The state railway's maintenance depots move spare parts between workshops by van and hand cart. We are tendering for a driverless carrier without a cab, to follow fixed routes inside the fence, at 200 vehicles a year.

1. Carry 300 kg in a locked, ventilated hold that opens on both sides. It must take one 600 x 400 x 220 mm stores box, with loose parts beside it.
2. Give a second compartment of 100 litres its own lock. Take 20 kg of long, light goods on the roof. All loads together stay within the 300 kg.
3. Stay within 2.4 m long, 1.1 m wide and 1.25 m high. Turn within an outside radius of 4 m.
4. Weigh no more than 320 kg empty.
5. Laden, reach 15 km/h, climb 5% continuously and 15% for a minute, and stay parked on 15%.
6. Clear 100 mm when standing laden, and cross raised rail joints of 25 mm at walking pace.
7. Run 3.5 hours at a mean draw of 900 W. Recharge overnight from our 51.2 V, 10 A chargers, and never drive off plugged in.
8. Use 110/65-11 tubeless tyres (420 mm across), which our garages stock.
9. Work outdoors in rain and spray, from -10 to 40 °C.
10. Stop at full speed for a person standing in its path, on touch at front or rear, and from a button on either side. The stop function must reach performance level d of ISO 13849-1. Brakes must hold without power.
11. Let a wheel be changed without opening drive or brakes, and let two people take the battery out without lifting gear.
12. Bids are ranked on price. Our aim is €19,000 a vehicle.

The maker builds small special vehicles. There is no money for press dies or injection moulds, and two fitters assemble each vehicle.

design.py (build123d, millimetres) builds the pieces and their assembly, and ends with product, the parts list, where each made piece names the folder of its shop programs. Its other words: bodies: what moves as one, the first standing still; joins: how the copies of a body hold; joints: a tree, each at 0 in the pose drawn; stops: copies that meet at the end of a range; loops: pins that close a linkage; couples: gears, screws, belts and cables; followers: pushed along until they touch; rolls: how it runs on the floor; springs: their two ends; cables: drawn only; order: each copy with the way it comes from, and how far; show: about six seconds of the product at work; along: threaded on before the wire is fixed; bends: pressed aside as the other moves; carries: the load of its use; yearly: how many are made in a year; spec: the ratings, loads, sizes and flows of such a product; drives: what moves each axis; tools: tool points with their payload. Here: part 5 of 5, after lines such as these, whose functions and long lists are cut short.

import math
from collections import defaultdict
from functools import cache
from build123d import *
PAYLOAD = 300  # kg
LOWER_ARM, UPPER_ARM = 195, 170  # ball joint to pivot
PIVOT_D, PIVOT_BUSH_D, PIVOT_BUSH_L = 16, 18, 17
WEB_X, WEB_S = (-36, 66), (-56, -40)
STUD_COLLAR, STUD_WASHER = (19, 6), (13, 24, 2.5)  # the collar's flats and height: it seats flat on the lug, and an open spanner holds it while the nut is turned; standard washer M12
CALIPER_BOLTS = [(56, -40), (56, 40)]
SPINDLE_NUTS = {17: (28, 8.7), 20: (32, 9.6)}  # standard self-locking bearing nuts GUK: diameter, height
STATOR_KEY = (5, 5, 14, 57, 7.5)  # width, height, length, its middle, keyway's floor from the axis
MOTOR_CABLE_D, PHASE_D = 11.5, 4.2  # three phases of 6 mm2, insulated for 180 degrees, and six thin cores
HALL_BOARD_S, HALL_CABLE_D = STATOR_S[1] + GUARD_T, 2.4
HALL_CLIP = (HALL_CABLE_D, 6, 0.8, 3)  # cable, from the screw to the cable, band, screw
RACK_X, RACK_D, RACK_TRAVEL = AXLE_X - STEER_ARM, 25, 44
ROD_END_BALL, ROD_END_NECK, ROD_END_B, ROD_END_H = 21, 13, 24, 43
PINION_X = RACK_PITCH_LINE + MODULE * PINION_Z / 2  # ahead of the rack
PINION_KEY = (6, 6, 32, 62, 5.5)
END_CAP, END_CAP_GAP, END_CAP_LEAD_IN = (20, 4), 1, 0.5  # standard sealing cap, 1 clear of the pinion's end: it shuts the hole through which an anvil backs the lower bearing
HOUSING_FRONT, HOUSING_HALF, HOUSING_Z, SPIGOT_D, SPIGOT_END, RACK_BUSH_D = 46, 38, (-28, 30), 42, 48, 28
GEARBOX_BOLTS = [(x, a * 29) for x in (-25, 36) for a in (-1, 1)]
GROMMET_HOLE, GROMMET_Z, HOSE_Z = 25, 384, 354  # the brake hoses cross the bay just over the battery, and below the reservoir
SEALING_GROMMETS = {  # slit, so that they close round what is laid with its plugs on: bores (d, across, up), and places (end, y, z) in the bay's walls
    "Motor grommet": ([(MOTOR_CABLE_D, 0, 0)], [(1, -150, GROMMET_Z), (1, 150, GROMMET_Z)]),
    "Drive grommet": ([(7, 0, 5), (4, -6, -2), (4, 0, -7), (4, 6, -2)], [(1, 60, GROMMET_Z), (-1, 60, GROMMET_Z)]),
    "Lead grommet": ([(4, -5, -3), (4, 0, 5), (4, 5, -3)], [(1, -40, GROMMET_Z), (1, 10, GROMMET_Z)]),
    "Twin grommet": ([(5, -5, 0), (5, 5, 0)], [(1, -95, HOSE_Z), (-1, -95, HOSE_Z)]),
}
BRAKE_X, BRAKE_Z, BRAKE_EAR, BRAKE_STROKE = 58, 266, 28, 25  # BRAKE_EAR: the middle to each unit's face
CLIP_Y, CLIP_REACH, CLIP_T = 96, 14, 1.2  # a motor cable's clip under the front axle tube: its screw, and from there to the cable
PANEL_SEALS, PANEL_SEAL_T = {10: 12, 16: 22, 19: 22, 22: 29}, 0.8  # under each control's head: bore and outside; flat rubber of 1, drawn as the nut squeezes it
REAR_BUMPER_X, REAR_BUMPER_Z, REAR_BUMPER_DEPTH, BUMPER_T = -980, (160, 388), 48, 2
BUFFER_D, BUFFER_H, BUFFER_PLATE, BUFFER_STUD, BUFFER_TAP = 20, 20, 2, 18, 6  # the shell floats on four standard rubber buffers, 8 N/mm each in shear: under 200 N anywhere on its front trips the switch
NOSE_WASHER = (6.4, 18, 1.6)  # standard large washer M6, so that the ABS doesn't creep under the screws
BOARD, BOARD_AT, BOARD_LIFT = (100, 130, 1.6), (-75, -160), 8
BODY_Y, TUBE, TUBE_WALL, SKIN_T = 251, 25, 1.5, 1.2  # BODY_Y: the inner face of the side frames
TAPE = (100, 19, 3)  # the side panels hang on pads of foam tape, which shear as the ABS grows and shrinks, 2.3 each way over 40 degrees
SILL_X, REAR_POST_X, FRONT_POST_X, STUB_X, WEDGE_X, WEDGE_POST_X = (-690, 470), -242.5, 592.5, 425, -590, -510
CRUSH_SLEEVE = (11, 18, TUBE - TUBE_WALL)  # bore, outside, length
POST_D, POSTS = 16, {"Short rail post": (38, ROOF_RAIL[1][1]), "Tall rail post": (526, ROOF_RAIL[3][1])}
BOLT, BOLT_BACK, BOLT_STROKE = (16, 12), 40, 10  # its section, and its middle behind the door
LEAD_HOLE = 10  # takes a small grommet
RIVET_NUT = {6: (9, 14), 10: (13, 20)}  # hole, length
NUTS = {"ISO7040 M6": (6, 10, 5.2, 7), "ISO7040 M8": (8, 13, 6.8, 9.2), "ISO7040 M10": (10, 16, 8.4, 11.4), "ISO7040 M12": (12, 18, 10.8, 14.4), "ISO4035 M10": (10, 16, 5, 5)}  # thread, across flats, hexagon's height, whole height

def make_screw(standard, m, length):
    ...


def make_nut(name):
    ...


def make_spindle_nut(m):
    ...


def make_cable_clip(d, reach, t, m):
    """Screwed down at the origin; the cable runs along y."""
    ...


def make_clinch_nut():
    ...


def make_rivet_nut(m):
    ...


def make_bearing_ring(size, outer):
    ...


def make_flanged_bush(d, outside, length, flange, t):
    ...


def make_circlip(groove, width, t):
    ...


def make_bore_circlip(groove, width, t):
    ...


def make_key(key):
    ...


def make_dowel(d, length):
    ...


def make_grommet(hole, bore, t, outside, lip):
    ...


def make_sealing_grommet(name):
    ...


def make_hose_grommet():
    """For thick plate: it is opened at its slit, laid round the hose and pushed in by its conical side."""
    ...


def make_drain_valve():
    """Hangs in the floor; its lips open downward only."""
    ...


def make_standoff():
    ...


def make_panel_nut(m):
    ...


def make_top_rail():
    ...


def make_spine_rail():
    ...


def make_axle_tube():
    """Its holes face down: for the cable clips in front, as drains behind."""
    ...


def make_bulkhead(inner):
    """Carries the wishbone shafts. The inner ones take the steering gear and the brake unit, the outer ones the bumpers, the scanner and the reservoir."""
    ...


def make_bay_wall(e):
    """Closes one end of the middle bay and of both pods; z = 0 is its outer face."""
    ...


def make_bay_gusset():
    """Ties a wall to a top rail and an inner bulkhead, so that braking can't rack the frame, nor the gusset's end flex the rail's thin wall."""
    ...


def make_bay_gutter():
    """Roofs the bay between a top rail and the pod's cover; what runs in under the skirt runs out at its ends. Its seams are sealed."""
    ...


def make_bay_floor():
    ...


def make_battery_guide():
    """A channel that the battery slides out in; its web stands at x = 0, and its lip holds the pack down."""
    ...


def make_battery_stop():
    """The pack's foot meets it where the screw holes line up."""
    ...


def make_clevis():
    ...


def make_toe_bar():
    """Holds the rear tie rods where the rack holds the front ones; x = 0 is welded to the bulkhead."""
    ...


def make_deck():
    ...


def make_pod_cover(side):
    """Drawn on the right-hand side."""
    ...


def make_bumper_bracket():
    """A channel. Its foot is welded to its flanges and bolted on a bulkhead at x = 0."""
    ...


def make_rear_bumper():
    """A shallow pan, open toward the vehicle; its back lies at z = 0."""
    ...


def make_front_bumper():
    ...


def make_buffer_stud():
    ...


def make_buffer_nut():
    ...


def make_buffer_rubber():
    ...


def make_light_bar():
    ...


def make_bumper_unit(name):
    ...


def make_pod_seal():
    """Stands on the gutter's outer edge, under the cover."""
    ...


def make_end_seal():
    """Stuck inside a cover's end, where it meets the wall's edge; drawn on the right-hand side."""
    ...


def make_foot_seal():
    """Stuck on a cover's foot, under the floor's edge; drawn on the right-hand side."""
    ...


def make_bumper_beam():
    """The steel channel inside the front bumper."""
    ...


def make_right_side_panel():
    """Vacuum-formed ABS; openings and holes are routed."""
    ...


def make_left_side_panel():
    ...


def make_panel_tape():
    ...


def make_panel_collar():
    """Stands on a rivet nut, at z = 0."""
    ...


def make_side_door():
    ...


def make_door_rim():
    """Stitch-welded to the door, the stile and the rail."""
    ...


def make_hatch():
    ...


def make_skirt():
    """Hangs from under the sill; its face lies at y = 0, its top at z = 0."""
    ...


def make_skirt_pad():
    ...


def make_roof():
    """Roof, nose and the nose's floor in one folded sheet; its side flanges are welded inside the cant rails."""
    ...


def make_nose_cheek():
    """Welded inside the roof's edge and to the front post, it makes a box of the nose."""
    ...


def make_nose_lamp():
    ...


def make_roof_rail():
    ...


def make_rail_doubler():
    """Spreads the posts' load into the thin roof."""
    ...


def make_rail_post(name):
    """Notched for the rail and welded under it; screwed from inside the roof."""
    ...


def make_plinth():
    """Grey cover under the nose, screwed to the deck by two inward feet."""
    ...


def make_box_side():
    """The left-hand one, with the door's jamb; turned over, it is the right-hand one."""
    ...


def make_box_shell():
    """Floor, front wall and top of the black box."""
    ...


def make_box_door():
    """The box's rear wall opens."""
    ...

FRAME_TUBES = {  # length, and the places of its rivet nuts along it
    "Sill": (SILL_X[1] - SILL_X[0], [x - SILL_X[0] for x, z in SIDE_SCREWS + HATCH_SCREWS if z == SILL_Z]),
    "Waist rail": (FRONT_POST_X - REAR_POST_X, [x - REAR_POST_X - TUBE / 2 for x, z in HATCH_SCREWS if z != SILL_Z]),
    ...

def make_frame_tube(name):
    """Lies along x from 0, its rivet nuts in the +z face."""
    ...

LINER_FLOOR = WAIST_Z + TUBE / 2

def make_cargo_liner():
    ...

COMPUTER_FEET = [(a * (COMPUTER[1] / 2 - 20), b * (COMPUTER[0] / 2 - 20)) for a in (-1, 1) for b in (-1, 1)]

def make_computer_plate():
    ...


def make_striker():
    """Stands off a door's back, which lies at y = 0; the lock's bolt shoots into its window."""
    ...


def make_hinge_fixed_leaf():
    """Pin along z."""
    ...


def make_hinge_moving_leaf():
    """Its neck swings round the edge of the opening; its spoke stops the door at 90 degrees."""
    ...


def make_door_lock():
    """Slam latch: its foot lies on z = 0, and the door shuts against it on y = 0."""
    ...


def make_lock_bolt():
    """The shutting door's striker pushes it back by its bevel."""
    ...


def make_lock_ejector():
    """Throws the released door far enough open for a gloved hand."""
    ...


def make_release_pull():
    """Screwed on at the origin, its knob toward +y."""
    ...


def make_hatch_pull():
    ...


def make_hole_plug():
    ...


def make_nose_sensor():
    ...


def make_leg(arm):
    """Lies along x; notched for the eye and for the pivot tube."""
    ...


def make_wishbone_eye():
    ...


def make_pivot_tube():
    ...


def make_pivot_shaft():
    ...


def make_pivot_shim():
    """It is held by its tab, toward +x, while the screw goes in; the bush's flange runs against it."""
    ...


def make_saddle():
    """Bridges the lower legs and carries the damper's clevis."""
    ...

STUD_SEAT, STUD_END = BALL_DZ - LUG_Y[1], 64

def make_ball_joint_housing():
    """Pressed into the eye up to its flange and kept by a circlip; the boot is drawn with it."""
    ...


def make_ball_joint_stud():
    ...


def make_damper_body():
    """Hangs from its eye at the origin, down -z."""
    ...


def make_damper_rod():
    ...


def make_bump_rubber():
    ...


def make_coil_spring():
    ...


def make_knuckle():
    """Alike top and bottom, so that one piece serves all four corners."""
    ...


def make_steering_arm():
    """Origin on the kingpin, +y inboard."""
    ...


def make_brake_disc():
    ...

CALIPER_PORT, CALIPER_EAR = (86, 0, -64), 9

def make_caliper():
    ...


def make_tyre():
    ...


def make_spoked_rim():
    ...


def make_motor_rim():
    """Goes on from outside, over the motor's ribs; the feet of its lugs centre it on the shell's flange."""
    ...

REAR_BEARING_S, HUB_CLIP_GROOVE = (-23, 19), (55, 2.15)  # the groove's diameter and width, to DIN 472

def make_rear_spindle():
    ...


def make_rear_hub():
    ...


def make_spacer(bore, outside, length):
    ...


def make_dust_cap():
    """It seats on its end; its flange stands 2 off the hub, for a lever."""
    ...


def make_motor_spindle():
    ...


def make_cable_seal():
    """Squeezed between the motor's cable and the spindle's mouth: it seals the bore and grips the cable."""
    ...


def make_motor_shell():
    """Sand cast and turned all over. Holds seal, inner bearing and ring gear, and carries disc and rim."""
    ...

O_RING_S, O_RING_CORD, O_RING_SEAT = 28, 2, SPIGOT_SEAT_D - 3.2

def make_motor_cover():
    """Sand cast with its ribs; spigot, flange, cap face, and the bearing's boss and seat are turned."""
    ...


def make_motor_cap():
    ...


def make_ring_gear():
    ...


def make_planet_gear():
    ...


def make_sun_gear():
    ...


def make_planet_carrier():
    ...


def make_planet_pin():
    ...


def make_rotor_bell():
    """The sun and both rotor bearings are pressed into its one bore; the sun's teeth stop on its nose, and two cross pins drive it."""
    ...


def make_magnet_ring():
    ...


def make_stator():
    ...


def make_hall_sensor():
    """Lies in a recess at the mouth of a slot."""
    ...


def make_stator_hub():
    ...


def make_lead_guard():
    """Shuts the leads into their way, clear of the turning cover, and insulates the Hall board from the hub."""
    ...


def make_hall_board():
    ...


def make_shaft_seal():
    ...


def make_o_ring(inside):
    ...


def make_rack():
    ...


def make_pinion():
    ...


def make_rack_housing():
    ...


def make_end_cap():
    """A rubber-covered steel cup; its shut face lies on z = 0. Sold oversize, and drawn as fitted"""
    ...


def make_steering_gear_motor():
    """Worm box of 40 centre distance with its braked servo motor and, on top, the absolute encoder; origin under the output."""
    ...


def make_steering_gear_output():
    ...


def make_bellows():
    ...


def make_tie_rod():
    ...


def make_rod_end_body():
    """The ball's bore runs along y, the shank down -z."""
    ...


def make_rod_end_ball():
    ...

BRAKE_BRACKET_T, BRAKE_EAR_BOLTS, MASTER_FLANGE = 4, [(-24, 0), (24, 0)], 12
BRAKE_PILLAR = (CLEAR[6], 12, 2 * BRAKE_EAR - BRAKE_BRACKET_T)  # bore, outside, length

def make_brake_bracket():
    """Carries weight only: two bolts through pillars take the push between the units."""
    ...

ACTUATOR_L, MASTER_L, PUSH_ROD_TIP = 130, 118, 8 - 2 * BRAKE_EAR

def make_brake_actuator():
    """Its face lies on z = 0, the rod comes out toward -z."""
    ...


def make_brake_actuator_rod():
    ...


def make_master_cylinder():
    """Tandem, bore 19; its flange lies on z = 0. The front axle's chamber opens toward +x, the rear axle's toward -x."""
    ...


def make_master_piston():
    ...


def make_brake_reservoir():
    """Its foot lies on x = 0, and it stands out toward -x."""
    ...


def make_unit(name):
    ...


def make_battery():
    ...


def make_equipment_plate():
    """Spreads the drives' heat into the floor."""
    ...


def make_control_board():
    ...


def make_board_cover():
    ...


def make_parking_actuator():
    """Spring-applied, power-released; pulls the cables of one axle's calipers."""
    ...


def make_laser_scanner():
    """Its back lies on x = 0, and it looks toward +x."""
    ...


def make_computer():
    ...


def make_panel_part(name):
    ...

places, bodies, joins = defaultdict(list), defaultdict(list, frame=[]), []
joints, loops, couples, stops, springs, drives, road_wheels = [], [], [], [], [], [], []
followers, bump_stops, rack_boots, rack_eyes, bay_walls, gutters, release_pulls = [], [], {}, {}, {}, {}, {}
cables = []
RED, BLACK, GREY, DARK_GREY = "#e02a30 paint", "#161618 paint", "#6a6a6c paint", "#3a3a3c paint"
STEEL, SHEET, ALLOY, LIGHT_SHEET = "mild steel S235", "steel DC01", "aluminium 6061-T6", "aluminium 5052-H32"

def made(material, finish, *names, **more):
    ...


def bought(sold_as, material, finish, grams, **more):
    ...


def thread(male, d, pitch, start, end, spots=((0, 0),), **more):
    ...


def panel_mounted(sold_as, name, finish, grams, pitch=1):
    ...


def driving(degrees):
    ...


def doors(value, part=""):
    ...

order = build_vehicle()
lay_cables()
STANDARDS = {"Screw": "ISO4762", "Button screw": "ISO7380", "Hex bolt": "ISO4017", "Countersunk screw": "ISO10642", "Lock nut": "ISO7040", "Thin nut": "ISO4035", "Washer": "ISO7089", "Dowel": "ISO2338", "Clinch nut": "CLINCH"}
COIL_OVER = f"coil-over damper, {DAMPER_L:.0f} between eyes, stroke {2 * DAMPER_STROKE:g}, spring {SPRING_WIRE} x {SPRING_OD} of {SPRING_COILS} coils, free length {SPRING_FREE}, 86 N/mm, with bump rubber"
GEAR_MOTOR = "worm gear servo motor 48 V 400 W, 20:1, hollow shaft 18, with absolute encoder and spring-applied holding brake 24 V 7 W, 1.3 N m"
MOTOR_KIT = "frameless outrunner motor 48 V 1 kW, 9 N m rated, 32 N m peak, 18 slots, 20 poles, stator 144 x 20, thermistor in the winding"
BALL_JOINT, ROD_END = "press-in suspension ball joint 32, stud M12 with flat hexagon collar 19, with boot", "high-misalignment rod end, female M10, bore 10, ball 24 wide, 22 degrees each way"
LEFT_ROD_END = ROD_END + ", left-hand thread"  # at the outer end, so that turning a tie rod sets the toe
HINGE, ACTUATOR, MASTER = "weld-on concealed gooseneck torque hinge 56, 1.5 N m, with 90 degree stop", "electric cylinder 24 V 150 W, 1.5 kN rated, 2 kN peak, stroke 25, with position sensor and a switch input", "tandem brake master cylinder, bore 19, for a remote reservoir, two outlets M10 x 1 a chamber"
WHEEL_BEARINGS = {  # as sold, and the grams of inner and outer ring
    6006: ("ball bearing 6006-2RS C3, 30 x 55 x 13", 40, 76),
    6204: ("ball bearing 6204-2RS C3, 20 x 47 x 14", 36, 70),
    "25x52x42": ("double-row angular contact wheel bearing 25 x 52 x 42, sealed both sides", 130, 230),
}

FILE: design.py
BUFFER = f"rubber buffer mount {BUFFER_D} x {BUFFER_H} M6, stud {BUFFER_STUD} mm and tapped hole"
LATCH = "slam latch with gear motor actuator 24 V 12 W, holds 3 kN, with sprung ejector 20 N, bolt contact and eye for a release cord"

pieces = {
    **made(STEEL, BLACK, "Spine rail", "Top rail", "Axle tube", "Inner bulkhead", "Outer bulkhead", "Clevis", "Toe bar", "Bumper bracket", "Saddle", "Brake bracket", "Bay gusset", "Battery stop"),
    **made(SHEET, BLACK, "Bay floor", "Bay wall", "Rear bay wall", "Bay gutter", "Battery guide", "Bumper beam", "Box shell", "Box side", "Box door"),
    **made(SHEET, DARK_GREY, "Right pod cover", "Left pod cover", "Rear bumper"),
    **made(SHEET, GREY, "Plinth"),
    **made(SHEET, RED, "Skirt", "Skirt pad", "Cargo liner", "Roof", "Nose cheek", "Side door"),
    **made(STEEL, RED, *FRAME_TUBES, "Door rim", "Crush sleeve", "Rail doubler", "Roof rail", *POSTS, "Striker"),
    **made(STEEL, BLACK, "Box door stile", "Box door rail"),
    **made(STEEL, "zinc steel", "Brake pillar"),
    **made(ALLOY, RED, "Panel collar"),
    **made("stainless steel 304", "stainless steel", "Pivot shim"),
    **made(LIGHT_SHEET, DARK_GREY, "Deck"),
    **made(LIGHT_SHEET, RED, "Hatch"),
    **made(LIGHT_SHEET, "aluminium", "Computer plate", "Equipment plate", "Board cover"),
    **made("ABS", "#e02a30 plastic", "Right side panel", "Left side panel"),
    **made("ABS", "#4a4a4c plastic", "Front bumper"),
    **made("structural steel S355", BLACK, "Wishbone eye", "Lower leg", "Upper leg", "Pivot tube"),
    **made("structural steel S355", "zinc steel", "Steering arm"),
    **made("steel C45", "zinc steel", "Pivot shaft", "Tie rod"),
    **made("steel C45", "steel", "Planet carrier", "Planet pin", "Rotor bell", "Ring gear"),
    **made("alloy steel 42CrMo4", "zinc steel", "Motor spindle", "Rear spindle", "Rack"),
    **made("stainless steel 420", "stainless steel", "Brake disc"),
    **made("alloy steel 42CrMo4", "steel", "Pinion"),
    **made("case-hardening steel 16MnCr5", "steel", "Sun gear", "Planet gear"),
    **made(ALLOY, "aluminium", "Knuckle", "Rear hub", "Dust cap", "Motor cap", "Stator hub", "Rack housing"),
    **made("aluminium A356", "#33301c paint", "Motor shell", "Motor cover"),
    **made("phenolic laminate", "#7a4a20 plastic", "Lead guard"),
    **made("FR4", "green plastic", "Control board", "Hall board"),
    "Tyre": bought("tubeless tyre 110/65-11, 250 kg at 2.5 bar", "rubber", "black rubber", 3400),
    "Spoked rim": bought("five-spoke alloy rim 11 x 3.5, 5 x 100, with valve", "aluminium A356", DARK_GREY, 2900),
    "Motor rim": bought("alloy rim 11 x 3.5 for a hub motor, ten lugs for M8 on 230, register 246, with valve", "aluminium A356", DARK_GREY, 2100),
    "Stator": bought(MOTOR_KIT, "electrical steel M270-35A", "copper", 1900),
    "Magnet ring": bought(MOTOR_KIT, "steel", "nickel", 320),
    "Hall sensor": bought("Hall latch SS41F, 5 V 6 mA, flat TO-92", "bakelite", "black plastic", 0.1),
    "Shaft seal": bought("rotary shaft seal 35 x 52 x 7, type AS, nbr", "rubber NBR", "black rubber", 14),
    "Cover O-ring": {"bought": "ORING 200x2"},
    "Cap O-ring": {"bought": "ORING 47x2"},
    "Cable seal": bought(f"cable sealing sleeve 17 x {MOTOR_CABLE_D} x 16, nbr", "rubber NBR", "black rubber", 2),
    "Panel tape": bought(f"double-sided acrylic foam tape {TAPE[1]} x {TAPE[2]}, cut to {TAPE[0]}", "foam", "grey rubber", 4),
    "Pod seal": bought("self-adhesive EPDM foam strip, D-section 14 x 15, cut to 726", "foam", "black rubber", 20),
    "End seal": bought("self-adhesive EPDM foam strip 10 x 6, cut to 255", "foam", "black rubber", 3),
    "Foot seal": bought("self-adhesive EPDM foam tape 30 x 1.5, cut to 730", "foam", "black rubber", 5),
    "Caliper": bought("hydraulic brake caliper for a 180 x 4 disc, port M10 x 1, with parking lever", "aluminium A356", "aluminium", 520, threads=thread(False, 8, 1.25, WEB_S[1], WEB_S[1] + CALIPER_EAR, CALIPER_BOLTS)),
    "Ball joint housing": bought(BALL_JOINT, "steel", "blackened steel", 110),
    "Ball joint stud": bought(BALL_JOINT, "steel", "zinc steel", 85, threads=thread(True, 12, 1.75, STUD_END, STUD_SEAT + 15)),
    "Damper body": bought(COIL_OVER, "steel", BLACK, 480),
    "Damper rod": bought(COIL_OVER, "steel", "chrome", 260),
    "Coil spring": bought(COIL_OVER, "spring steel", RED, 560),
    "Bump rubber": bought(COIL_OVER, "rubber", "black rubber", 8),
    "Rod end": bought(ROD_END, "steel", "zinc steel", 55, threads=thread(False, 10, 1.5, -ROD_END_H, 20 - ROD_END_H)),
    "Rod end ball": bought(ROD_END, "steel", "chrome", 30),
    "Left-hand rod end": bought(LEFT_ROD_END, "steel", "zinc steel", 55, threads=thread(False, 10, 1.5, -ROD_END_H, 20 - ROD_END_H, hand="left")),
    "Left-hand rod end ball": bought(LEFT_ROD_END, "steel", "chrome", 30),
    "Left-hand nut": bought("thin nut M10 with left-hand thread", "steel", "zinc steel", 6, threads=thread(False, 10, 1.5, 0, NUTS["ISO4035 M10"][3], hand="left")),
    "Pivot bush": bought("flanged plain bush 16 x 18 x 17, flange 24, plastic", "acetal (POM)", "grey plastic", 2),
    "Rack bush": bought("flanged plain bush 25 x 28 x 16.5, flange 35, plastic", "acetal (POM)", "grey plastic", 4),
    "Bellows": bought("steering rack bellows 42 / 25, 40 to 130 long, with clips", "rubber CR", "black rubber", 35),
    "End cap": bought(f"sealing end cap EC {END_CAP[0]} x {END_CAP[1]}, nbr on a steel cup", "rubber NBR", "black rubber", 2),
    "Steering gear motor": bought(GEAR_MOTOR, "aluminium A380", BLACK, 3400, threads=thread(False, 6, 1, 0, 15, [(x - PINION_X, y) for x, y in GEARBOX_BOLTS])),
    "Steering gear output": bought(GEAR_MOTOR, "steel", "steel", 700),
    "Brake actuator": bought(ACTUATOR, ALLOY, "aluminium", 1300, threads=thread(False, 6, 1, 0, 14, BRAKE_EAR_BOLTS)),
    "Brake actuator rod": bought(ACTUATOR, "stainless steel 304", "stainless steel", 170, threads=thread(False, 10, 1.5, -20, -6)),
    "Master cylinder": bought(MASTER, "aluminium A356", "aluminium", 380),
    "Master cylinder piston": bought(MASTER, "steel", "steel", 90, threads=thread(True, 10, 1.5, PUSH_ROD_TIP, PUSH_ROD_TIP + 20)),
    "Brake reservoir": bought("remote brake fluid reservoir 120 ml, two chambers, with vented cap and level switch 24 V", "PP", "white plastic", 190),
    "Parking actuator": bought("parking brake cable actuator 24 V 40 W, spring-applied, two cables of 400 N over 25, with hand-release screw", "aluminium A380", BLACK, 1100),
    "Battery": bought("LiFePO4 battery pack 51.2 V 70 Ah with BMS, protection and thermistors, CAN", SHEET, "#20242a paint", 35000),
    "Motor controller": bought("brushless motor controller 48 V, 70 A, 100 A peak, CAN, with thermistor input", ALLOY, "aluminium", 1300),
    "Steering drive": bought("servo drive 48 V, 12 A, 25 A peak, CAN", ALLOY, BLACK, 450),
    "Converter": bought("DC-DC converter 48 V to 24 V, 20 A, short-circuit proof", ALLOY, "aluminium", 900),
    "Contactor": bought("main contactor 200 A with precharge and mirror contact, coil 24 V", "PA6-GF30", "black plastic", 430),
    "Main fuse": bought("fuse 125 A 80 V in its holder", "PA6-GF30", "black plastic", 140),
    "Branch fuse": bought("fuse 20 A 80 V in its holder", "PA6-GF30", "black plastic", 45),
    "Safety relay": bought("safety relay 24 V, two channels, six inputs for stop buttons, contact edges and scanner, with feedback loop, outputs 6 A", "PA6-GF30", "yellow plastic", 220),
    "Bumper switch": bought("foam bumper switch 340 x 22 x 85 on its rail, 24 V, trips at 2 mm and 40 N", "TPE", "black rubber", 200),
    "Large washer M6": bought("large washer ISO7093 M6, 18 x 1.6, black zinc", "steel", "blackened steel", 2.8),
    "Buffer stud": bought(BUFFER, "steel", "zinc steel", 8.6, threads=thread(True, 6, 1, 0, -BUFFER_STUD)),
    "Buffer rubber": bought(BUFFER, "rubber CR", "black rubber", 5.6),
    "Buffer nut": bought(BUFFER, "steel", "zinc steel", 5.8, threads=thread(False, 6, 1, BUFFER_H, BUFFER_H - BUFFER_TAP)),
    "Contact edge": bought("safety contact edge 660 x 40 x 40 on its rail, 24 V, trips at 50 N", "TPE", "black rubber", 600),
    "Radar": bought("obstacle radar 77 GHz, 24 V 4 W, CAN", "PBT-GF30", "black plastic", 180),
    "Laser scanner": bought("safety laser scanner 24 V 6 W, PL d, guards 5 m and ranges 20 m, two safety outputs and CAN, on its bracket", "aluminium A380", BLACK, 800),
    "Radio receiver": bought("remote control receiver 24 V 2 W, CAN, with inner aerial", "ABS", "black plastic", 90),
    "Computer": bought("fanless driving computer 24 V 40 W, CAN, with wireless network and inertial unit", ALLOY, BLACK, 2200, threads=thread(False, 5, 0.8, 0, 10, COMPUTER_FEET)),
    "Nose sensor": bought("camera and ultrasonic ranger M30, 24 V 2 W", "PBT-GF30", "#2a1416 plastic", 90, threads=thread(True, 30, 1.5, 0, -20)),
    "Front camera": panel_mounted("sealed miniature camera M12, 120 degrees, 5 V 1 W", "Front camera", "#2a1416 plastic", 20),
    "Nose lamp": bought("LED strip lamp 24 V 4 W, smoked lens, with a camera port", "PC", "#4a0c10 plastic", 45),
    "Light bar": bought("LED light bar 24 V 8 W", "PC", "#f0401c plastic", 90),
    "Door lock": bought(LATCH, "steel", "zinc steel", 340),
    "Door lock bolt": bought(LATCH, "steel", "chrome", 30),
    "Door lock ejector": bought(LATCH, "steel", "chrome", 16),
    "Release pull": bought("pull knob on its bracket, for one or two Bowden release cords", "PA6-GF30", "yellow plastic", 25),
    "Hinge fixed leaf": bought(HINGE, STEEL, RED, 95),
    "Hinge moving leaf": bought(HINGE, STEEL, RED, 40),
    "Hatch pull": bought("hatch pull with two-hole plate", "zinc", BLACK, 45),
    "Hole plug": bought("ribbed hole plug 28", "PA6", "#b02028 plastic", 3),
    "Stop button": panel_mounted("emergency stop mushroom button 22 mm, latching, two break contacts 24 V 3 A", "Stop button", "red plastic", 50, 1.5),
    "Main switch": panel_mounted("rotary main switch 22 mm, 60 V 10 A", "Main switch", "chrome", 60, 1.5),
    "Start button": panel_mounted("push button 19 mm, 24 V 2 A", "Start button", "chrome", 25),
    "Capped socket": panel_mounted("circular panel socket 16 mm with cap", "Capped socket", "black plastic", 20),
    "Charging socket": panel_mounted("keyed charging socket 19 mm, 60 V 20 A, touch-proof, with cap, pilot pin and a break contact that the plug opens", "Charging socket", "black plastic", 35),
    "Status lamp": panel_mounted("LED pilot lamp 10 mm, 24 V", "Status lamp", "#8a8a8c plastic", 8, 0.75),
    "Body connector": panel_mounted("sealed circular connector 30 mm, 12 poles, keyed, with its plug", "Body connector", "black plastic", 70, 1.5),
    **{f"Panel seal M{m}": bought(f"flat panel seal {m} x {d} x 1, EPDM", "rubber EPDM", "black rubber", round((d * d - m * m) / 1000, 2)) for m, d in PANEL_SEALS.items()},
    **{f"Panel nut M{m}": bought(f"panel nut M{m} x {pitch}", "brass C360", "nickel", m / 4, threads=thread(False, m, pitch, 0, 3)) for m, pitch in ((10, 0.75), (12, 1), (16, 1), (19, 1), (22, 1.5), (30, 1.5))},
    **{f"Rivet nut M{m}": bought(f"countersunk rivet nut M{m}, steel", "steel", "zinc steel", grams, threads=thread(False, m, pitch, -0.4 * RIVET_NUT[m][1], -RIVET_NUT[m][1])) for m, pitch, grams in ((6, 1, 3), (10, 1.5, 8))},
    "Standoff": bought("hexagon standoff M3 x 8, male and female, brass", "brass C360", "nickel", 2, threads=thread(True, 3, 0.5, 0, -6) + thread(False, 3, 0.5, BOARD_LIFT, BOARD_LIFT - 6)),
    "Grommet": bought("rubber grommet for a 25 mm hole, 25 x 19, 2 mm panel", "rubber", "black rubber", 3, flexible=True),
    "Small grommet": bought("rubber grommet for a 10 mm hole, 10 x 6, 1.2 mm panel", "rubber", "black rubber", 0.5, flexible=True),
    **{name: bought(f"slit sealing grommet for a 25 mm hole, 2 mm panel, bores {' + '.join(f'{d:g}' for d, _, _ in bores)}", "rubber", "black rubber", 7) for name, (bores, _) in SEALING_GROMMETS.items()},
    "Hose grommet": bought("slit push-in rubber grommet for a 20 mm hole, 20 x 5, 5 mm panel", "rubber", "black rubber", 4),
    "Drain valve": bought("push-in duckbill drain valve for a 10 mm hole, 1.5 mm panel", "rubber", "black rubber", 1),
    "Cable clip": bought(f"lined P-clip for a cable of {MOTOR_CABLE_D}, 15 wide, hole M6", "steel", "zinc steel", 7),
    "Hall cable clip": bought(f"nylon P-clip for a cable of {HALL_CABLE_D}, 7.5 wide, hole M3", "PA6", "white plastic", 0.3),
    "Circlip 32": bought("shaft circlip DIN 471 32 x 1.5, groove 30.3 x 1.6", "spring steel", "blackened steel", 3.6, flexible=True),
    "Bore circlip 52": bought("bore circlip DIN 472 52 x 2, groove 55 x 2.15", "spring steel", "blackened steel", 8, flexible=True),
    "Circlip 12": bought("shaft circlip DIN 471 12 x 1, groove 11.5 x 1.1", "spring steel", "blackened steel", 0.5, flexible=True),
    "Circlip 25": bought("shaft circlip DIN 471 25 x 1.2, groove 23.9 x 1.3", "spring steel", "blackened steel", 1.9, flexible=True),
    **{f"Key {w}x{h}x{n}": bought(f"round-ended key {w} x {h} x {n} to DIN 6885", "steel C45", "steel", round(w * h * n * 0.0075)) for w, h, n, _, _ in (STATOR_KEY, PINION_KEY)},
    **{f"Spindle nut M{m}": bought(f"self-locking bearing nut GUK M{m} x 1, with nylon ring", "steel", "zinc steel", round(1.1 * m), threads=thread(False, m, 1, 0, h)) for m, (_, h) in SPINDLE_NUTS.items()},
    **{f"Bearing {size} {ring} ring": {"bought": f"BEARING {size}"} for size in (6001, 6804) for ring in ("inner", "outer")},
    **{f"Bearing {size} {ring} ring": bought(sold_as, "bearing steel 100Cr6", "steel", grams) for size, (sold_as, *rings) in WHEEL_BEARINGS.items() for ring, grams in zip(("inner", "outer"), rings)},
    **{name: {"bought": f"{STANDARDS[kind]} {size}"} for name in places for kind, size in [name.rpartition(" ")[::2]] if kind in STANDARDS},
}

if __name__ == "__main__":
    assembly = Compound(children=[
        *[place * make_bay_floor() for place in places["Bay floor"]],  # Bay floor
        *[place * make_spine_rail() for place in places["Spine rail"]],  # Spine rail
        *[place * make_battery_guide() for place in places["Battery guide"]],  # Battery guide
        *[place * make_battery_stop() for place in places["Battery stop"]],  # Battery stop
        *[place * make_bay_wall(1) for place in places["Bay wall"]],  # Bay wall
        *[place * make_bay_wall(-1) for place in places["Rear bay wall"]],  # Rear bay wall
        *[place * make_bay_gusset() for place in places["Bay gusset"]],  # Bay gusset

        *[place * make_bay_gutter() for place in places["Bay gutter"]],  # Bay gutter
        *[place * make_bulkhead(True) for place in places["Inner bulkhead"]],  # Inner bulkhead
        *[place * make_bulkhead(False) for place in places["Outer bulkhead"]],  # Outer bulkhead
        *[place * make_top_rail() for place in places["Top rail"]],  # Top rail
        *[place * make_axle_tube() for place in places["Axle tube"]],  # Axle tube
        *[place * make_clevis() for place in places["Clevis"]],  # Clevis
        *[place * make_toe_bar() for place in places["Toe bar"]],  # Toe bar
        *[place * make_deck() for place in places["Deck"]],  # Deck
        *[place * make_pod_cover("right") for place in places["Right pod cover"]],  # Right pod cover
        *[place * make_pod_cover("left") for place in places["Left pod cover"]],  # Left pod cover
        *[place * make_bumper_bracket() for place in places["Bumper bracket"]],  # Bumper bracket
        *[place * make_rear_bumper() for place in places["Rear bumper"]],  # Rear bumper
        *[place * make_bumper_beam() for place in places["Bumper beam"]],  # Bumper beam
        *[place * make_front_bumper() for place in places["Front bumper"]],  # Front bumper
        *[place * make_buffer_stud() for place in places["Buffer stud"]],  # Buffer stud
        *[place * make_buffer_rubber() for place in places["Buffer rubber"]],  # Buffer rubber
        *[place * make_buffer_nut() for place in places["Buffer nut"]],  # Buffer nut
        *[place * make_light_bar() for place in places["Light bar"]],  # Light bar
        *[place * make_plinth() for place in places["Plinth"]],  # Plinth
        *[place * make_frame_tube("Sill") for place in places["Sill"]],  # Sill
        *[place * make_frame_tube("Waist rail") for place in places["Waist rail"]],  # Waist rail
        *[place * make_frame_tube("Wedge rail") for place in places["Wedge rail"]],  # Wedge rail
        *[place * make_frame_tube("Front post") for place in places["Front post"]],  # Front post
        *[place * make_frame_tube("Rear post") for place in places["Rear post"]],  # Rear post
        *[place * make_frame_tube("Cant rail") for place in places["Cant rail"]],  # Cant rail
        *[place * make_frame_tube("Kerb rail") for place in places["Kerb rail"]],  # Kerb rail
        *[place * make_frame_tube("Nose rail") for place in places["Nose rail"]],  # Nose rail
        *[place * make_frame_tube("Stub post") for place in places["Stub post"]],  # Stub post
        *[place * make_frame_tube("Wedge post") for place in places["Wedge post"]],  # Wedge post
        *[place * make_frame_tube("Floor tube") for place in places["Floor tube"]],  # Floor tube
        *[place * make_frame_tube("Base tube") for place in places["Base tube"]],  # Base tube
        *[place * make_frame_tube("Door stile") for place in places["Door stile"]],  # Door stile
        *[place * make_frame_tube("Door rail") for place in places["Door rail"]],  # Door rail
        *[place * make_frame_tube("Box door stile") for place in places["Box door stile"]],  # Box door stile
        *[place * make_frame_tube("Box door rail") for place in places["Box door rail"]],  # Box door rail
        *[place * make_skirt() for place in places["Skirt"]],  # Skirt
        *[place * make_skirt_pad() for place in places["Skirt pad"]],  # Skirt pad
        *[place * make_pod_seal() for place in places["Pod seal"]],  # Pod seal
        *[place * make_end_seal() for place in places["End seal"]],  # End seal
        *[place * make_foot_seal() for place in places["Foot seal"]],  # Foot seal
        *[place * make_cargo_liner() for place in places["Cargo liner"]],  # Cargo liner
        *[place * make_roof() for place in places["Roof"]],  # Roof
        *[place * make_nose_cheek() for place in places["Nose cheek"]],  # Nose cheek
        *[place * make_rail_doubler() for place in places["Rail doubler"]],  # Rail doubler
        *[place * make_roof_rail() for place in places["Roof rail"]],  # Roof rail
        *[place * make_striker() for place in places["Striker"]],  # Striker
        *[place * make_rail_post("Short rail post") for place in places["Short rail post"]],  # Short rail post
        *[place * make_rail_post("Tall rail post") for place in places["Tall rail post"]],  # Tall rail post
        *[place * make_right_side_panel() for place in places["Right side panel"]],  # Right side panel
        *[place * make_left_side_panel() for place in places["Left side panel"]],  # Left side panel
        *[place * make_panel_tape() for place in places["Panel tape"]],  # Panel tape
        *[place * make_panel_collar() for place in places["Panel collar"]],  # Panel collar
        *[place * make_side_door() for place in places["Side door"]],  # Side door
        *[place * make_door_rim() for place in places["Door rim"]],  # Door rim
        *[place * make_hatch() for place in places["Hatch"]],  # Hatch
        *[place * make_hatch_pull() for place in places["Hatch pull"]],  # Hatch pull
        *[place * make_hole_plug() for place in places["Hole plug"]],  # Hole plug
        *[place * make_nose_sensor() for place in places["Nose sensor"]],  # Nose sensor
        *[place * make_panel_part("Front camera") for place in places["Front camera"]],  # Front camera
        *[place * make_laser_scanner() for place in places["Laser scanner"]],  # Laser scanner
        *[place * make_nose_lamp() for place in places["Nose lamp"]],  # Nose lamp
        *[place * make_hinge_fixed_leaf() for place in places["Hinge fixed leaf"]],  # Hinge fixed leaf
        *[place * make_hinge_moving_leaf() for place in places["Hinge moving leaf"]],  # Hinge moving leaf
        *[place * make_door_lock() for place in places["Door lock"]],  # Door lock
        *[place * make_lock_bolt() for place in places["Door lock bolt"]],  # Door lock bolt
        *[place * make_lock_ejector() for place in places["Door lock ejector"]],  # Door lock ejector
        *[place * make_release_pull() for place in places["Release pull"]],  # Release pull
        *[place * make_box_shell() for place in places["Box shell"]],  # Box shell
        *[place * make_box_side() for place in places["Box side"]],  # Box side
        *[place * make_box_door() for place in places["Box door"]],  # Box door
        *[place * make_computer_plate() for place in places["Computer plate"]],  # Computer plate
        *[place * make_computer() for place in places["Computer"]],  # Computer
        *[place * make_wishbone_eye() for place in places["Wishbone eye"]],  # Wishbone eye
        *[place * make_leg(LOWER_ARM) for place in places["Lower leg"]],  # Lower leg
        *[place * make_leg(UPPER_ARM) for place in places["Upper leg"]],  # Upper leg
        *[place * make_pivot_tube() for place in places["Pivot tube"]],  # Pivot tube
        *[place * make_pivot_shaft() for place in places["Pivot shaft"]],  # Pivot shaft
        *[place * make_pivot_shim() for place in places["Pivot shim"]],  # Pivot shim
        *[place * make_saddle() for place in places["Saddle"]],  # Saddle
        *[place * make_ball_joint_housing() for place in places["Ball joint housing"]],  # Ball joint housing
        *[place * make_ball_joint_stud() for place in places["Ball joint stud"]],  # Ball joint stud
        *[place * make_damper_body() for place in places["Damper body"]],  # Damper body
        *[place * make_damper_rod() for place in places["Damper rod"]],  # Damper rod
        *[place * make_coil_spring() for place in places["Coil spring"]],  # Coil spring
        *[place * make_bump_rubber() for place in places["Bump rubber"]],  # Bump rubber
        *[place * make_knuckle() for place in places["Knuckle"]],  # Knuckle
        *[place * make_steering_arm() for place in places["Steering arm"]],  # Steering arm
        *[place * make_brake_disc() for place in places["Brake disc"]],  # Brake disc
        *[place * make_caliper() for place in places["Caliper"]],  # Caliper
        *[place * make_tyre() for place in places["Tyre"]],  # Tyre
        *[place * make_spoked_rim() for place in places["Spoked rim"]],  # Spoked rim
        *[place * make_motor_rim() for place in places["Motor rim"]],  # Motor rim
        *[place * make_rear_spindle() for place in places["Rear spindle"]],  # Rear spindle
        *[place * make_rear_hub() for place in places["Rear hub"]],  # Rear hub
        *[place * make_dust_cap() for place in places["Dust cap"]],  # Dust cap
        *[place * make_motor_spindle() for place in places["Motor spindle"]],  # Motor spindle
        *[place * make_motor_shell() for place in places["Motor shell"]],  # Motor shell
        *[place * make_motor_cover() for place in places["Motor cover"]],  # Motor cover
        *[place * make_motor_cap() for place in places["Motor cap"]],  # Motor cap
        *[place * make_ring_gear() for place in places["Ring gear"]],  # Ring gear
        *[place * make_planet_gear() for place in places["Planet gear"]],  # Planet gear
        *[place * make_sun_gear() for place in places["Sun gear"]],  # Sun gear
        *[place * make_planet_carrier() for place in places["Planet carrier"]],  # Planet carrier
        *[place * make_planet_pin() for place in places["Planet pin"]],  # Planet pin
        *[place * make_rotor_bell() for place in places["Rotor bell"]],  # Rotor bell
        *[place * make_magnet_ring() for place in places["Magnet ring"]],  # Magnet ring
        *[place * make_stator() for place in places["Stator"]],  # Stator
        *[place * make_stator_hub() for place in places["Stator hub"]],  # Stator hub
        *[place * make_lead_guard() for place in places["Lead guard"]],  # Lead guard
        *[place * make_hall_board() for place in places["Hall board"]],  # Hall board
        *[place * make_shaft_seal() for place in places["Shaft seal"]],  # Shaft seal
        *[place * make_cable_seal() for place in places["Cable seal"]],  # Cable seal
        *[place * make_cable_clip(MOTOR_CABLE_D, CLIP_REACH, CLIP_T, 6) for place in places["Cable clip"]],  # Cable clip
        *[place * make_cable_clip(*HALL_CLIP) for place in places["Hall cable clip"]],  # Hall cable clip
        *[place * make_rack() for place in places["Rack"]],  # Rack
        *[place * make_pinion() for place in places["Pinion"]],  # Pinion
        *[place * make_rack_housing() for place in places["Rack housing"]],  # Rack housing
        *[place * make_end_cap() for place in places["End cap"]],  # End cap
        *[place * make_steering_gear_motor() for place in places["Steering gear motor"]],  # Steering gear motor
        *[place * make_steering_gear_output() for place in places["Steering gear output"]],  # Steering gear output
        *[place * make_bellows() for place in places["Bellows"]],  # Bellows
        *[place * make_tie_rod() for place in places["Tie rod"]],  # Tie rod
        *[place * make_rod_end_ball() for place in places["Rod end ball"]],  # Rod end ball
        *[place * make_brake_bracket() for place in places["Brake bracket"]],  # Brake bracket
        *[place * make_brake_actuator() for place in places["Brake actuator"]],  # Brake actuator
        *[place * make_brake_actuator_rod() for place in places["Brake actuator rod"]],  # Brake actuator rod
        *[place * make_master_cylinder() for place in places["Master cylinder"]],  # Master cylinder
        *[place * make_brake_reservoir() for place in places["Brake reservoir"]],  # Brake reservoir
        *[place * make_parking_actuator() for place in places["Parking actuator"]],  # Parking actuator
        *[place * make_battery() for place in places["Battery"]],  # Battery
        *[place * make_equipment_plate() for place in places["Equipment plate"]],  # Equipment plate
        *[place * make_control_board() for place in places["Control board"]],  # Control board
        *[place * make_board_cover() for place in places["Board cover"]],  # Board cover
        *[place * make_standoff() for place in places["Standoff"]],  # Standoff
        *[place * make_hall_sensor() for place in places["Hall sensor"]],  # Hall sensor
        *[place * make_grommet(GROMMET_HOLE, 19, BUMPER_T, 31, 2) for place in places["Grommet"]],  # Grommet
        *[place * make_sealing_grommet("Motor grommet") for place in places["Motor grommet"]],  # Motor grommet
        *[place * make_sealing_grommet("Drive grommet") for place in places["Drive grommet"]],  # Drive grommet
        *[place * make_sealing_grommet("Lead grommet") for place in places["Lead grommet"]],  # Lead grommet
        *[place * make_sealing_grommet("Twin grommet") for place in places["Twin grommet"]],  # Twin grommet
        *[place * make_drain_valve() for place in places["Drain valve"]],  # Drain valve
        *[place * make_grommet(LEAD_HOLE, 6, SKIN_T, 14, 1.5) for place in places["Small grommet"]],  # Small grommet
        *[place * make_spacer(*CRUSH_SLEEVE) for place in places["Crush sleeve"]],  # Crush sleeve
        *[place * make_o_ring(O_RING_SEAT) for place in places["Cover O-ring"]],  # Cover O-ring
        *[place * make_o_ring(47) for place in places["Cap O-ring"]],  # Cap O-ring
        *[place * make_rod_end_body() for place in places["Rod end"]],  # Rod end
        *[place * make_rod_end_body() for place in places["Left-hand rod end"]],  # Left-hand rod end
        *[place * make_rod_end_ball() for place in places["Left-hand rod end ball"]],  # Left-hand rod end ball
        *[place * make_spacer(*BRAKE_PILLAR) for place in places["Brake pillar"]],  # Brake pillar
        *[place * make_master_piston() for place in places["Master cylinder piston"]],  # Master cylinder piston
        *[place * make_unit("Motor controller") for place in places["Motor controller"]],  # Motor controller
        *[place * make_unit("Steering drive") for place in places["Steering drive"]],  # Steering drive
        *[place * make_unit("Converter") for place in places["Converter"]],  # Converter
        *[place * make_unit("Contactor") for place in places["Contactor"]],  # Contactor
        *[place * make_unit("Main fuse") for place in places["Main fuse"]],  # Main fuse
        *[place * make_unit("Branch fuse") for place in places["Branch fuse"]],  # Branch fuse
        *[place * make_unit("Safety relay") for place in places["Safety relay"]],  # Safety relay
        *[place * make_bumper_unit("Radar") for place in places["Radar"]],  # Radar
        *[place * make_bumper_unit("Radio receiver") for place in places["Radio receiver"]],  # Radio receiver
        *[place * make_bumper_unit("Bumper switch") for place in places["Bumper switch"]],  # Bumper switch
        *[place * make_bumper_unit("Contact edge") for place in places["Contact edge"]],  # Contact edge
        *[place * make_hose_grommet() for place in places["Hose grommet"]],  # Hose grommet
        *[place * make_panel_part("Stop button") for place in places["Stop button"]],  # Stop button
        *[place * make_panel_part("Main switch") for place in places["Main switch"]],  # Main switch
        *[place * make_panel_part("Start button") for place in places["Start button"]],  # Start button
        *[place * make_panel_part("Capped socket") for place in places["Capped socket"]],  # Capped socket
        *[place * make_panel_part("Charging socket") for place in places["Charging socket"]],  # Charging socket
        *[place * make_panel_part("Status lamp") for place in places["Status lamp"]],  # Status lamp
        *[place * make_panel_part("Body connector") for place in places["Body connector"]],  # Body connector
        *[place * make_panel_nut(10) for place in places["Panel nut M10"]],  # Panel nut M10
        *[place * make_panel_nut(12) for place in places["Panel nut M12"]],  # Panel nut M12
        *[place * make_panel_nut(16) for place in places["Panel nut M16"]],  # Panel nut M16
        *[place * make_panel_nut(19) for place in places["Panel nut M19"]],  # Panel nut M19
        *[place * make_panel_nut(22) for place in places["Panel nut M22"]],  # Panel nut M22
        *[place * make_panel_nut(30) for place in places["Panel nut M30"]],  # Panel nut M30
        *[place * make_spacer(10, PANEL_SEALS[10], PANEL_SEAL_T) for place in places["Panel seal M10"]],  # Panel seal M10
        *[place * make_spacer(16, PANEL_SEALS[16], PANEL_SEAL_T) for place in places["Panel seal M16"]],  # Panel seal M16
        *[place * make_spacer(19, PANEL_SEALS[19], PANEL_SEAL_T) for place in places["Panel seal M19"]],  # Panel seal M19
        *[place * make_spacer(22, PANEL_SEALS[22], PANEL_SEAL_T) for place in places["Panel seal M22"]],  # Panel seal M22
        *[place * make_flanged_bush(PIVOT_D, PIVOT_BUSH_D, PIVOT_BUSH_L, 24, 1) for place in places["Pivot bush"]],  # Pivot bush
        *[place * make_flanged_bush(RACK_D, RACK_BUSH_D, 16.5, 35, 1.5) for place in places["Rack bush"]],  # Rack bush
        *[place * make_bearing_ring(6001, False) for place in places["Bearing 6001 inner ring"]],  # Bearing 6001 inner ring
        *[place * make_bearing_ring(6001, True) for place in places["Bearing 6001 outer ring"]],  # Bearing 6001 outer ring
        *[place * make_bearing_ring(6006, False) for place in places["Bearing 6006 inner ring"]],  # Bearing 6006 inner ring
        *[place * make_bearing_ring(6006, True) for place in places["Bearing 6006 outer ring"]],  # Bearing 6006 outer ring
        *[place * make_bearing_ring(6204, False) for place in places["Bearing 6204 inner ring"]],  # Bearing 6204 inner ring
        *[place * make_bearing_ring(6204, True) for place in places["Bearing 6204 outer ring"]],  # Bearing 6204 outer ring
        *[place * make_bearing_ring("25x52x42", False) for place in places["Bearing 25x52x42 inner ring"]],  # Bearing 25x52x42 inner ring
        *[place * make_bearing_ring("25x52x42", True) for place in places["Bearing 25x52x42 outer ring"]],  # Bearing 25x52x42 outer ring
        *[place * make_bearing_ring(6804, False) for place in places["Bearing 6804 inner ring"]],  # Bearing 6804 inner ring
        *[place * make_bearing_ring(6804, True) for place in places["Bearing 6804 outer ring"]],  # Bearing 6804 outer ring
        *[place * make_circlip(11.5, 1.8, 1) for place in places["Circlip 12"]],  # Circlip 12
        *[place * make_circlip(23.9, 3, 1.2) for place in places["Circlip 25"]],  # Circlip 25
        *[place * make_circlip(30.3, 3.6, 1.5) for place in places["Circlip 32"]],  # Circlip 32
        *[place * make_bore_circlip(HUB_CLIP_GROOVE[0], 4.7, 2) for place in places["Bore circlip 52"]],  # Bore circlip 52
        *[place * make_key(STATOR_KEY) for place in places["Key 5x5x14"]],  # Key 5x5x14
        *[place * make_key(PINION_KEY) for place in places["Key 6x6x32"]],  # Key 6x6x32
        *[place * make_dowel(4, 8) for place in places["Dowel 4x8"]],  # Dowel 4x8
        *[place * make_dowel(4, 24) for place in places["Dowel 4x24"]],  # Dowel 4x24
        *[place * make_clinch_nut() for place in places["Clinch nut M6"]],  # Clinch nut M6
        *[place * make_rivet_nut(6) for place in places["Rivet nut M6"]],  # Rivet nut M6
        *[place * make_rivet_nut(10) for place in places["Rivet nut M10"]],  # Rivet nut M10
        *[place * make_screw("ISO7380", 3, 6) for place in places["Button screw M3x6"]],  # Button screw M3x6
        *[place * make_screw("ISO7380", 3, 8) for place in places["Button screw M3x8"]],  # Button screw M3x8
        *[place * make_screw("ISO7380", 5, 6) for place in places["Button screw M5x6"]],  # Button screw M5x6
        *[place * make_screw("ISO7380", 5, 8) for place in places["Button screw M5x8"]],  # Button screw M5x8
        *[place * make_screw("ISO7380", 6, 10) for place in places["Button screw M6x10"]],  # Button screw M6x10
        *[place * make_screw("ISO7380", 6, 12) for place in places["Button screw M6x12"]],  # Button screw M6x12
        *[place * make_screw("ISO7380", 6, 16) for place in places["Button screw M6x16"]],  # Button screw M6x16
        *[place * make_screw("ISO7380", 6, 20) for place in places["Button screw M6x20"]],  # Button screw M6x20
        *[place * make_screw("ISO7380", 8, 16) for place in places["Button screw M8x16"]],  # Button screw M8x16
        *[place * make_screw("ISO10642", 4, 20) for place in places["Countersunk screw M4x20"]],  # Countersunk screw M4x20
        *[place * make_screw("ISO10642", 5, 30) for place in places["Countersunk screw M5x30"]],  # Countersunk screw M5x30
        *[place * make_screw("ISO4017", 8, 20) for place in places["Hex bolt M8x20"]],  # Hex bolt M8x20
        *[place * make_screw("ISO4017", 10, 25) for place in places["Hex bolt M10x25"]],  # Hex bolt M10x25
        *[place * make_screw("ISO4017", 10, 40) for place in places["Hex bolt M10x40"]],  # Hex bolt M10x40
        *[place * make_screw("ISO4762", 6, 20) for place in places["Screw M6x20"]],  # Screw M6x20
        *[place * make_screw("ISO4762", 6, 70) for place in places["Screw M6x70"]],  # Screw M6x70
        *[place * make_screw("ISO4762", 6, 80) for place in places["Screw M6x80"]],  # Screw M6x80
        *[place * make_screw("ISO4762", 8, 16) for place in places["Screw M8x16"]],  # Screw M8x16
        *[place * make_screw("ISO4762", 8, 25) for place in places["Screw M8x25"]],  # Screw M8x25
        *[place * make_screw("ISO4762", 10, 25) for place in places["Screw M10x25"]],  # Screw M10x25
        *[place * make_screw("ISO4762", 10, 40) for place in places["Screw M10x40"]],  # Screw M10x40
        *[place * make_screw("ISO4762", 10, 45) for place in places["Screw M10x45"]],  # Screw M10x45
        *[place * make_screw("ISO4762", 10, 50) for place in places["Screw M10x50"]],  # Screw M10x50
        *[place * make_screw("ISO4762", 10, 55) for place in places["Screw M10x55"]],  # Screw M10x55
        *[place * make_nut("ISO7040 M6") for place in places["Lock nut M6"]],  # Lock nut M6
        *[place * make_nut("ISO7040 M8") for place in places["Lock nut M8"]],  # Lock nut M8
        *[place * make_nut("ISO7040 M10") for place in places["Lock nut M10"]],  # Lock nut M10
        *[place * make_nut("ISO7040 M12") for place in places["Lock nut M12"]],  # Lock nut M12
        *[place * make_spacer(*STUD_WASHER) for place in places["Washer M12"]],  # Washer M12
        *[place * make_spacer(*NOSE_WASHER) for place in places["Large washer M6"]],  # Large washer M6
        *[place * make_nut("ISO4035 M10") for place in places["Thin nut M10"]],  # Thin nut M10
        *[place * make_nut("ISO4035 M10") for place in places["Left-hand nut"]],  # Left-hand nut
        *[place * make_spindle_nut(17) for place in places["Spindle nut M17"]],  # Spindle nut M17
        *[place * make_spindle_nut(20) for place in places["Spindle nut M20"]],  # Spindle nut M20
    ])

product = {
    "name": "Driverless logistics carrier",
    "yearly": 200,
    "pieces": pieces,
    "bodies": dict(bodies),
    "joins": joins,
    "joints": joints,
    "stops": stops,
    "loops": loops,
    "couples": couples,
    "springs": springs,
    "followers": followers,
    "bends": bump_stops + [[rack_boots[a], rack_eyes[a]] for a in (-1, 1)],
    # 48 V: battery, 51.2 V, 150 A at most, through the 125 A fuse and two contactors in series, on 25 mm2. There is no mains on board.
    #   Two motor controllers (each draws 50 A at most, and gives 70 A for good and 100 A peak): each feeds a stator (25 A rated, 87 A peak) on 6 mm2,
    #   gives its Hall board 5 V and reads the thermistor in its winding, all in one orange cable through the spindle.
    #   Steering drive (25 A peak), behind the contactors and a 20 A fuse: the servo motor (10 A rated, 22 A peak) and its absolute encoder, on a cable each.
    #   The charging socket (10 A) joins behind the main fuse, through a 20 A fuse of its own, on 2.5 mm2. The main switch wakes the battery's own board.
    # 24 V: converter, 20 A, fed ahead of the contactors through a 20 A fuse, to the control board's plug "supply", on three cores of 0.75 mm2 each way. The board makes its own 5 V and 3.3 V,
    #   and has three blade fuses: 10 A for plug "brake", 5 A for plug "body", 7.5 A for the rest. Only "CAN" and "radio" share a plug's shape, and they share its pins and its fuse too.
    #   Plug "stop": the safety relay, on seven cores of 0.75 mm2. Each of its two channels feeds one contactor's coil (plug "contactor", 0.5 A each); the first also frees both parking actuators
    #   and the steering's holding brake (plug "parking", 3.7 A). The contactors' mirror contacts lie in its feedback loop, on a lead each: if one welds, the other cuts, and the relay won't reset.
    #   Either stop button, the front bumper's switch, the rear contact edge, the scanner's guarded field or a plug in the charging socket drops it, each on a lead of its own:
    #   that cuts all three drives, and springs brake all four wheels and hold the steering where it stands, as on any loss of power.
    #   Plug "brake": the brake cylinder (6 A; its own driver and sensor, on CAN; it reports the reservoir's level switch too). Plug "light bar": 0.35 A.
    #   Plug "radio": both radars, the scanner and the receiver, 0.7 A and CAN. Plug "CAN": drives and battery, which ends the bus.
    #   Plug "panel": start button, four lamps, the charging socket's pilot pin, and the sockets for service and the hand control.
    #   Plug "body": 3 A and CAN through the deck's connector to the computer, which works both front cameras, the four side sensors and two lamps, draws the locks' bolts (0.5 A each),
    #   and drives off only when their contacts say shut. Without power the doors stay shut, and are opened by the release cords behind the hatches. There is no fan.
    # Brake hoses run from one chamber of the master cylinder to both front calipers, and from the other to both rear ones; each chamber has its own hose from the reservoir.
    #   Two cables run from each parking actuator to the calipers of its axle.
    "cables": cables,
    "rolls": {"along": [1, 0, 0], "wheels": road_wheels, "driven_by": "front right wheel"},  # Both front wheels drive
    "drives": drives,
    "tools": [{"on": "Cargo liner-1", "at": [(REAR_POST_X + FRONT_POST_X) / 2, 0, LINER_FLOOR], "payload_kg": PAYLOAD}],
    "order": order,
    "show": [
        {"move": {**driving(150), "steering": 180}, "seconds": 0.9, "steady": True},
        {"move": {**driving(360), "steering": -180}, "seconds": 1.3, "steady": True},
        {"move": {**driving(450), "steering": 0, "front right lower arm": 8}, "seconds": 0.6, "steady": True},
        {"move": {**driving(540), "front right lower arm": 0, "rear right lower arm": 8}, "seconds": 0.6, "steady": True},
        {"move": {**driving(600), "rear right lower arm": 0, "brake": BRAKE_STROKE}, "seconds": 0.6},
        {"move": doors(BOLT_STROKE, " bolt"), "seconds": 0.2},
        {"move": doors(85), "seconds": 1},
        {"move": doors(0), "seconds": 0.9},
        {"move": {**doors(0, " bolt"), "brake": 0}, "seconds": 0.3},
    ],
    "carries": [{"on": ["Cargo liner-1"], "newtons": round(9.81 * PAYLOAD)}],
    "spec": {"size": [2094, 996, 1130], "grams": 250000, "volts": 51.2, "watts": 900, "run_hours": 3.5},
}
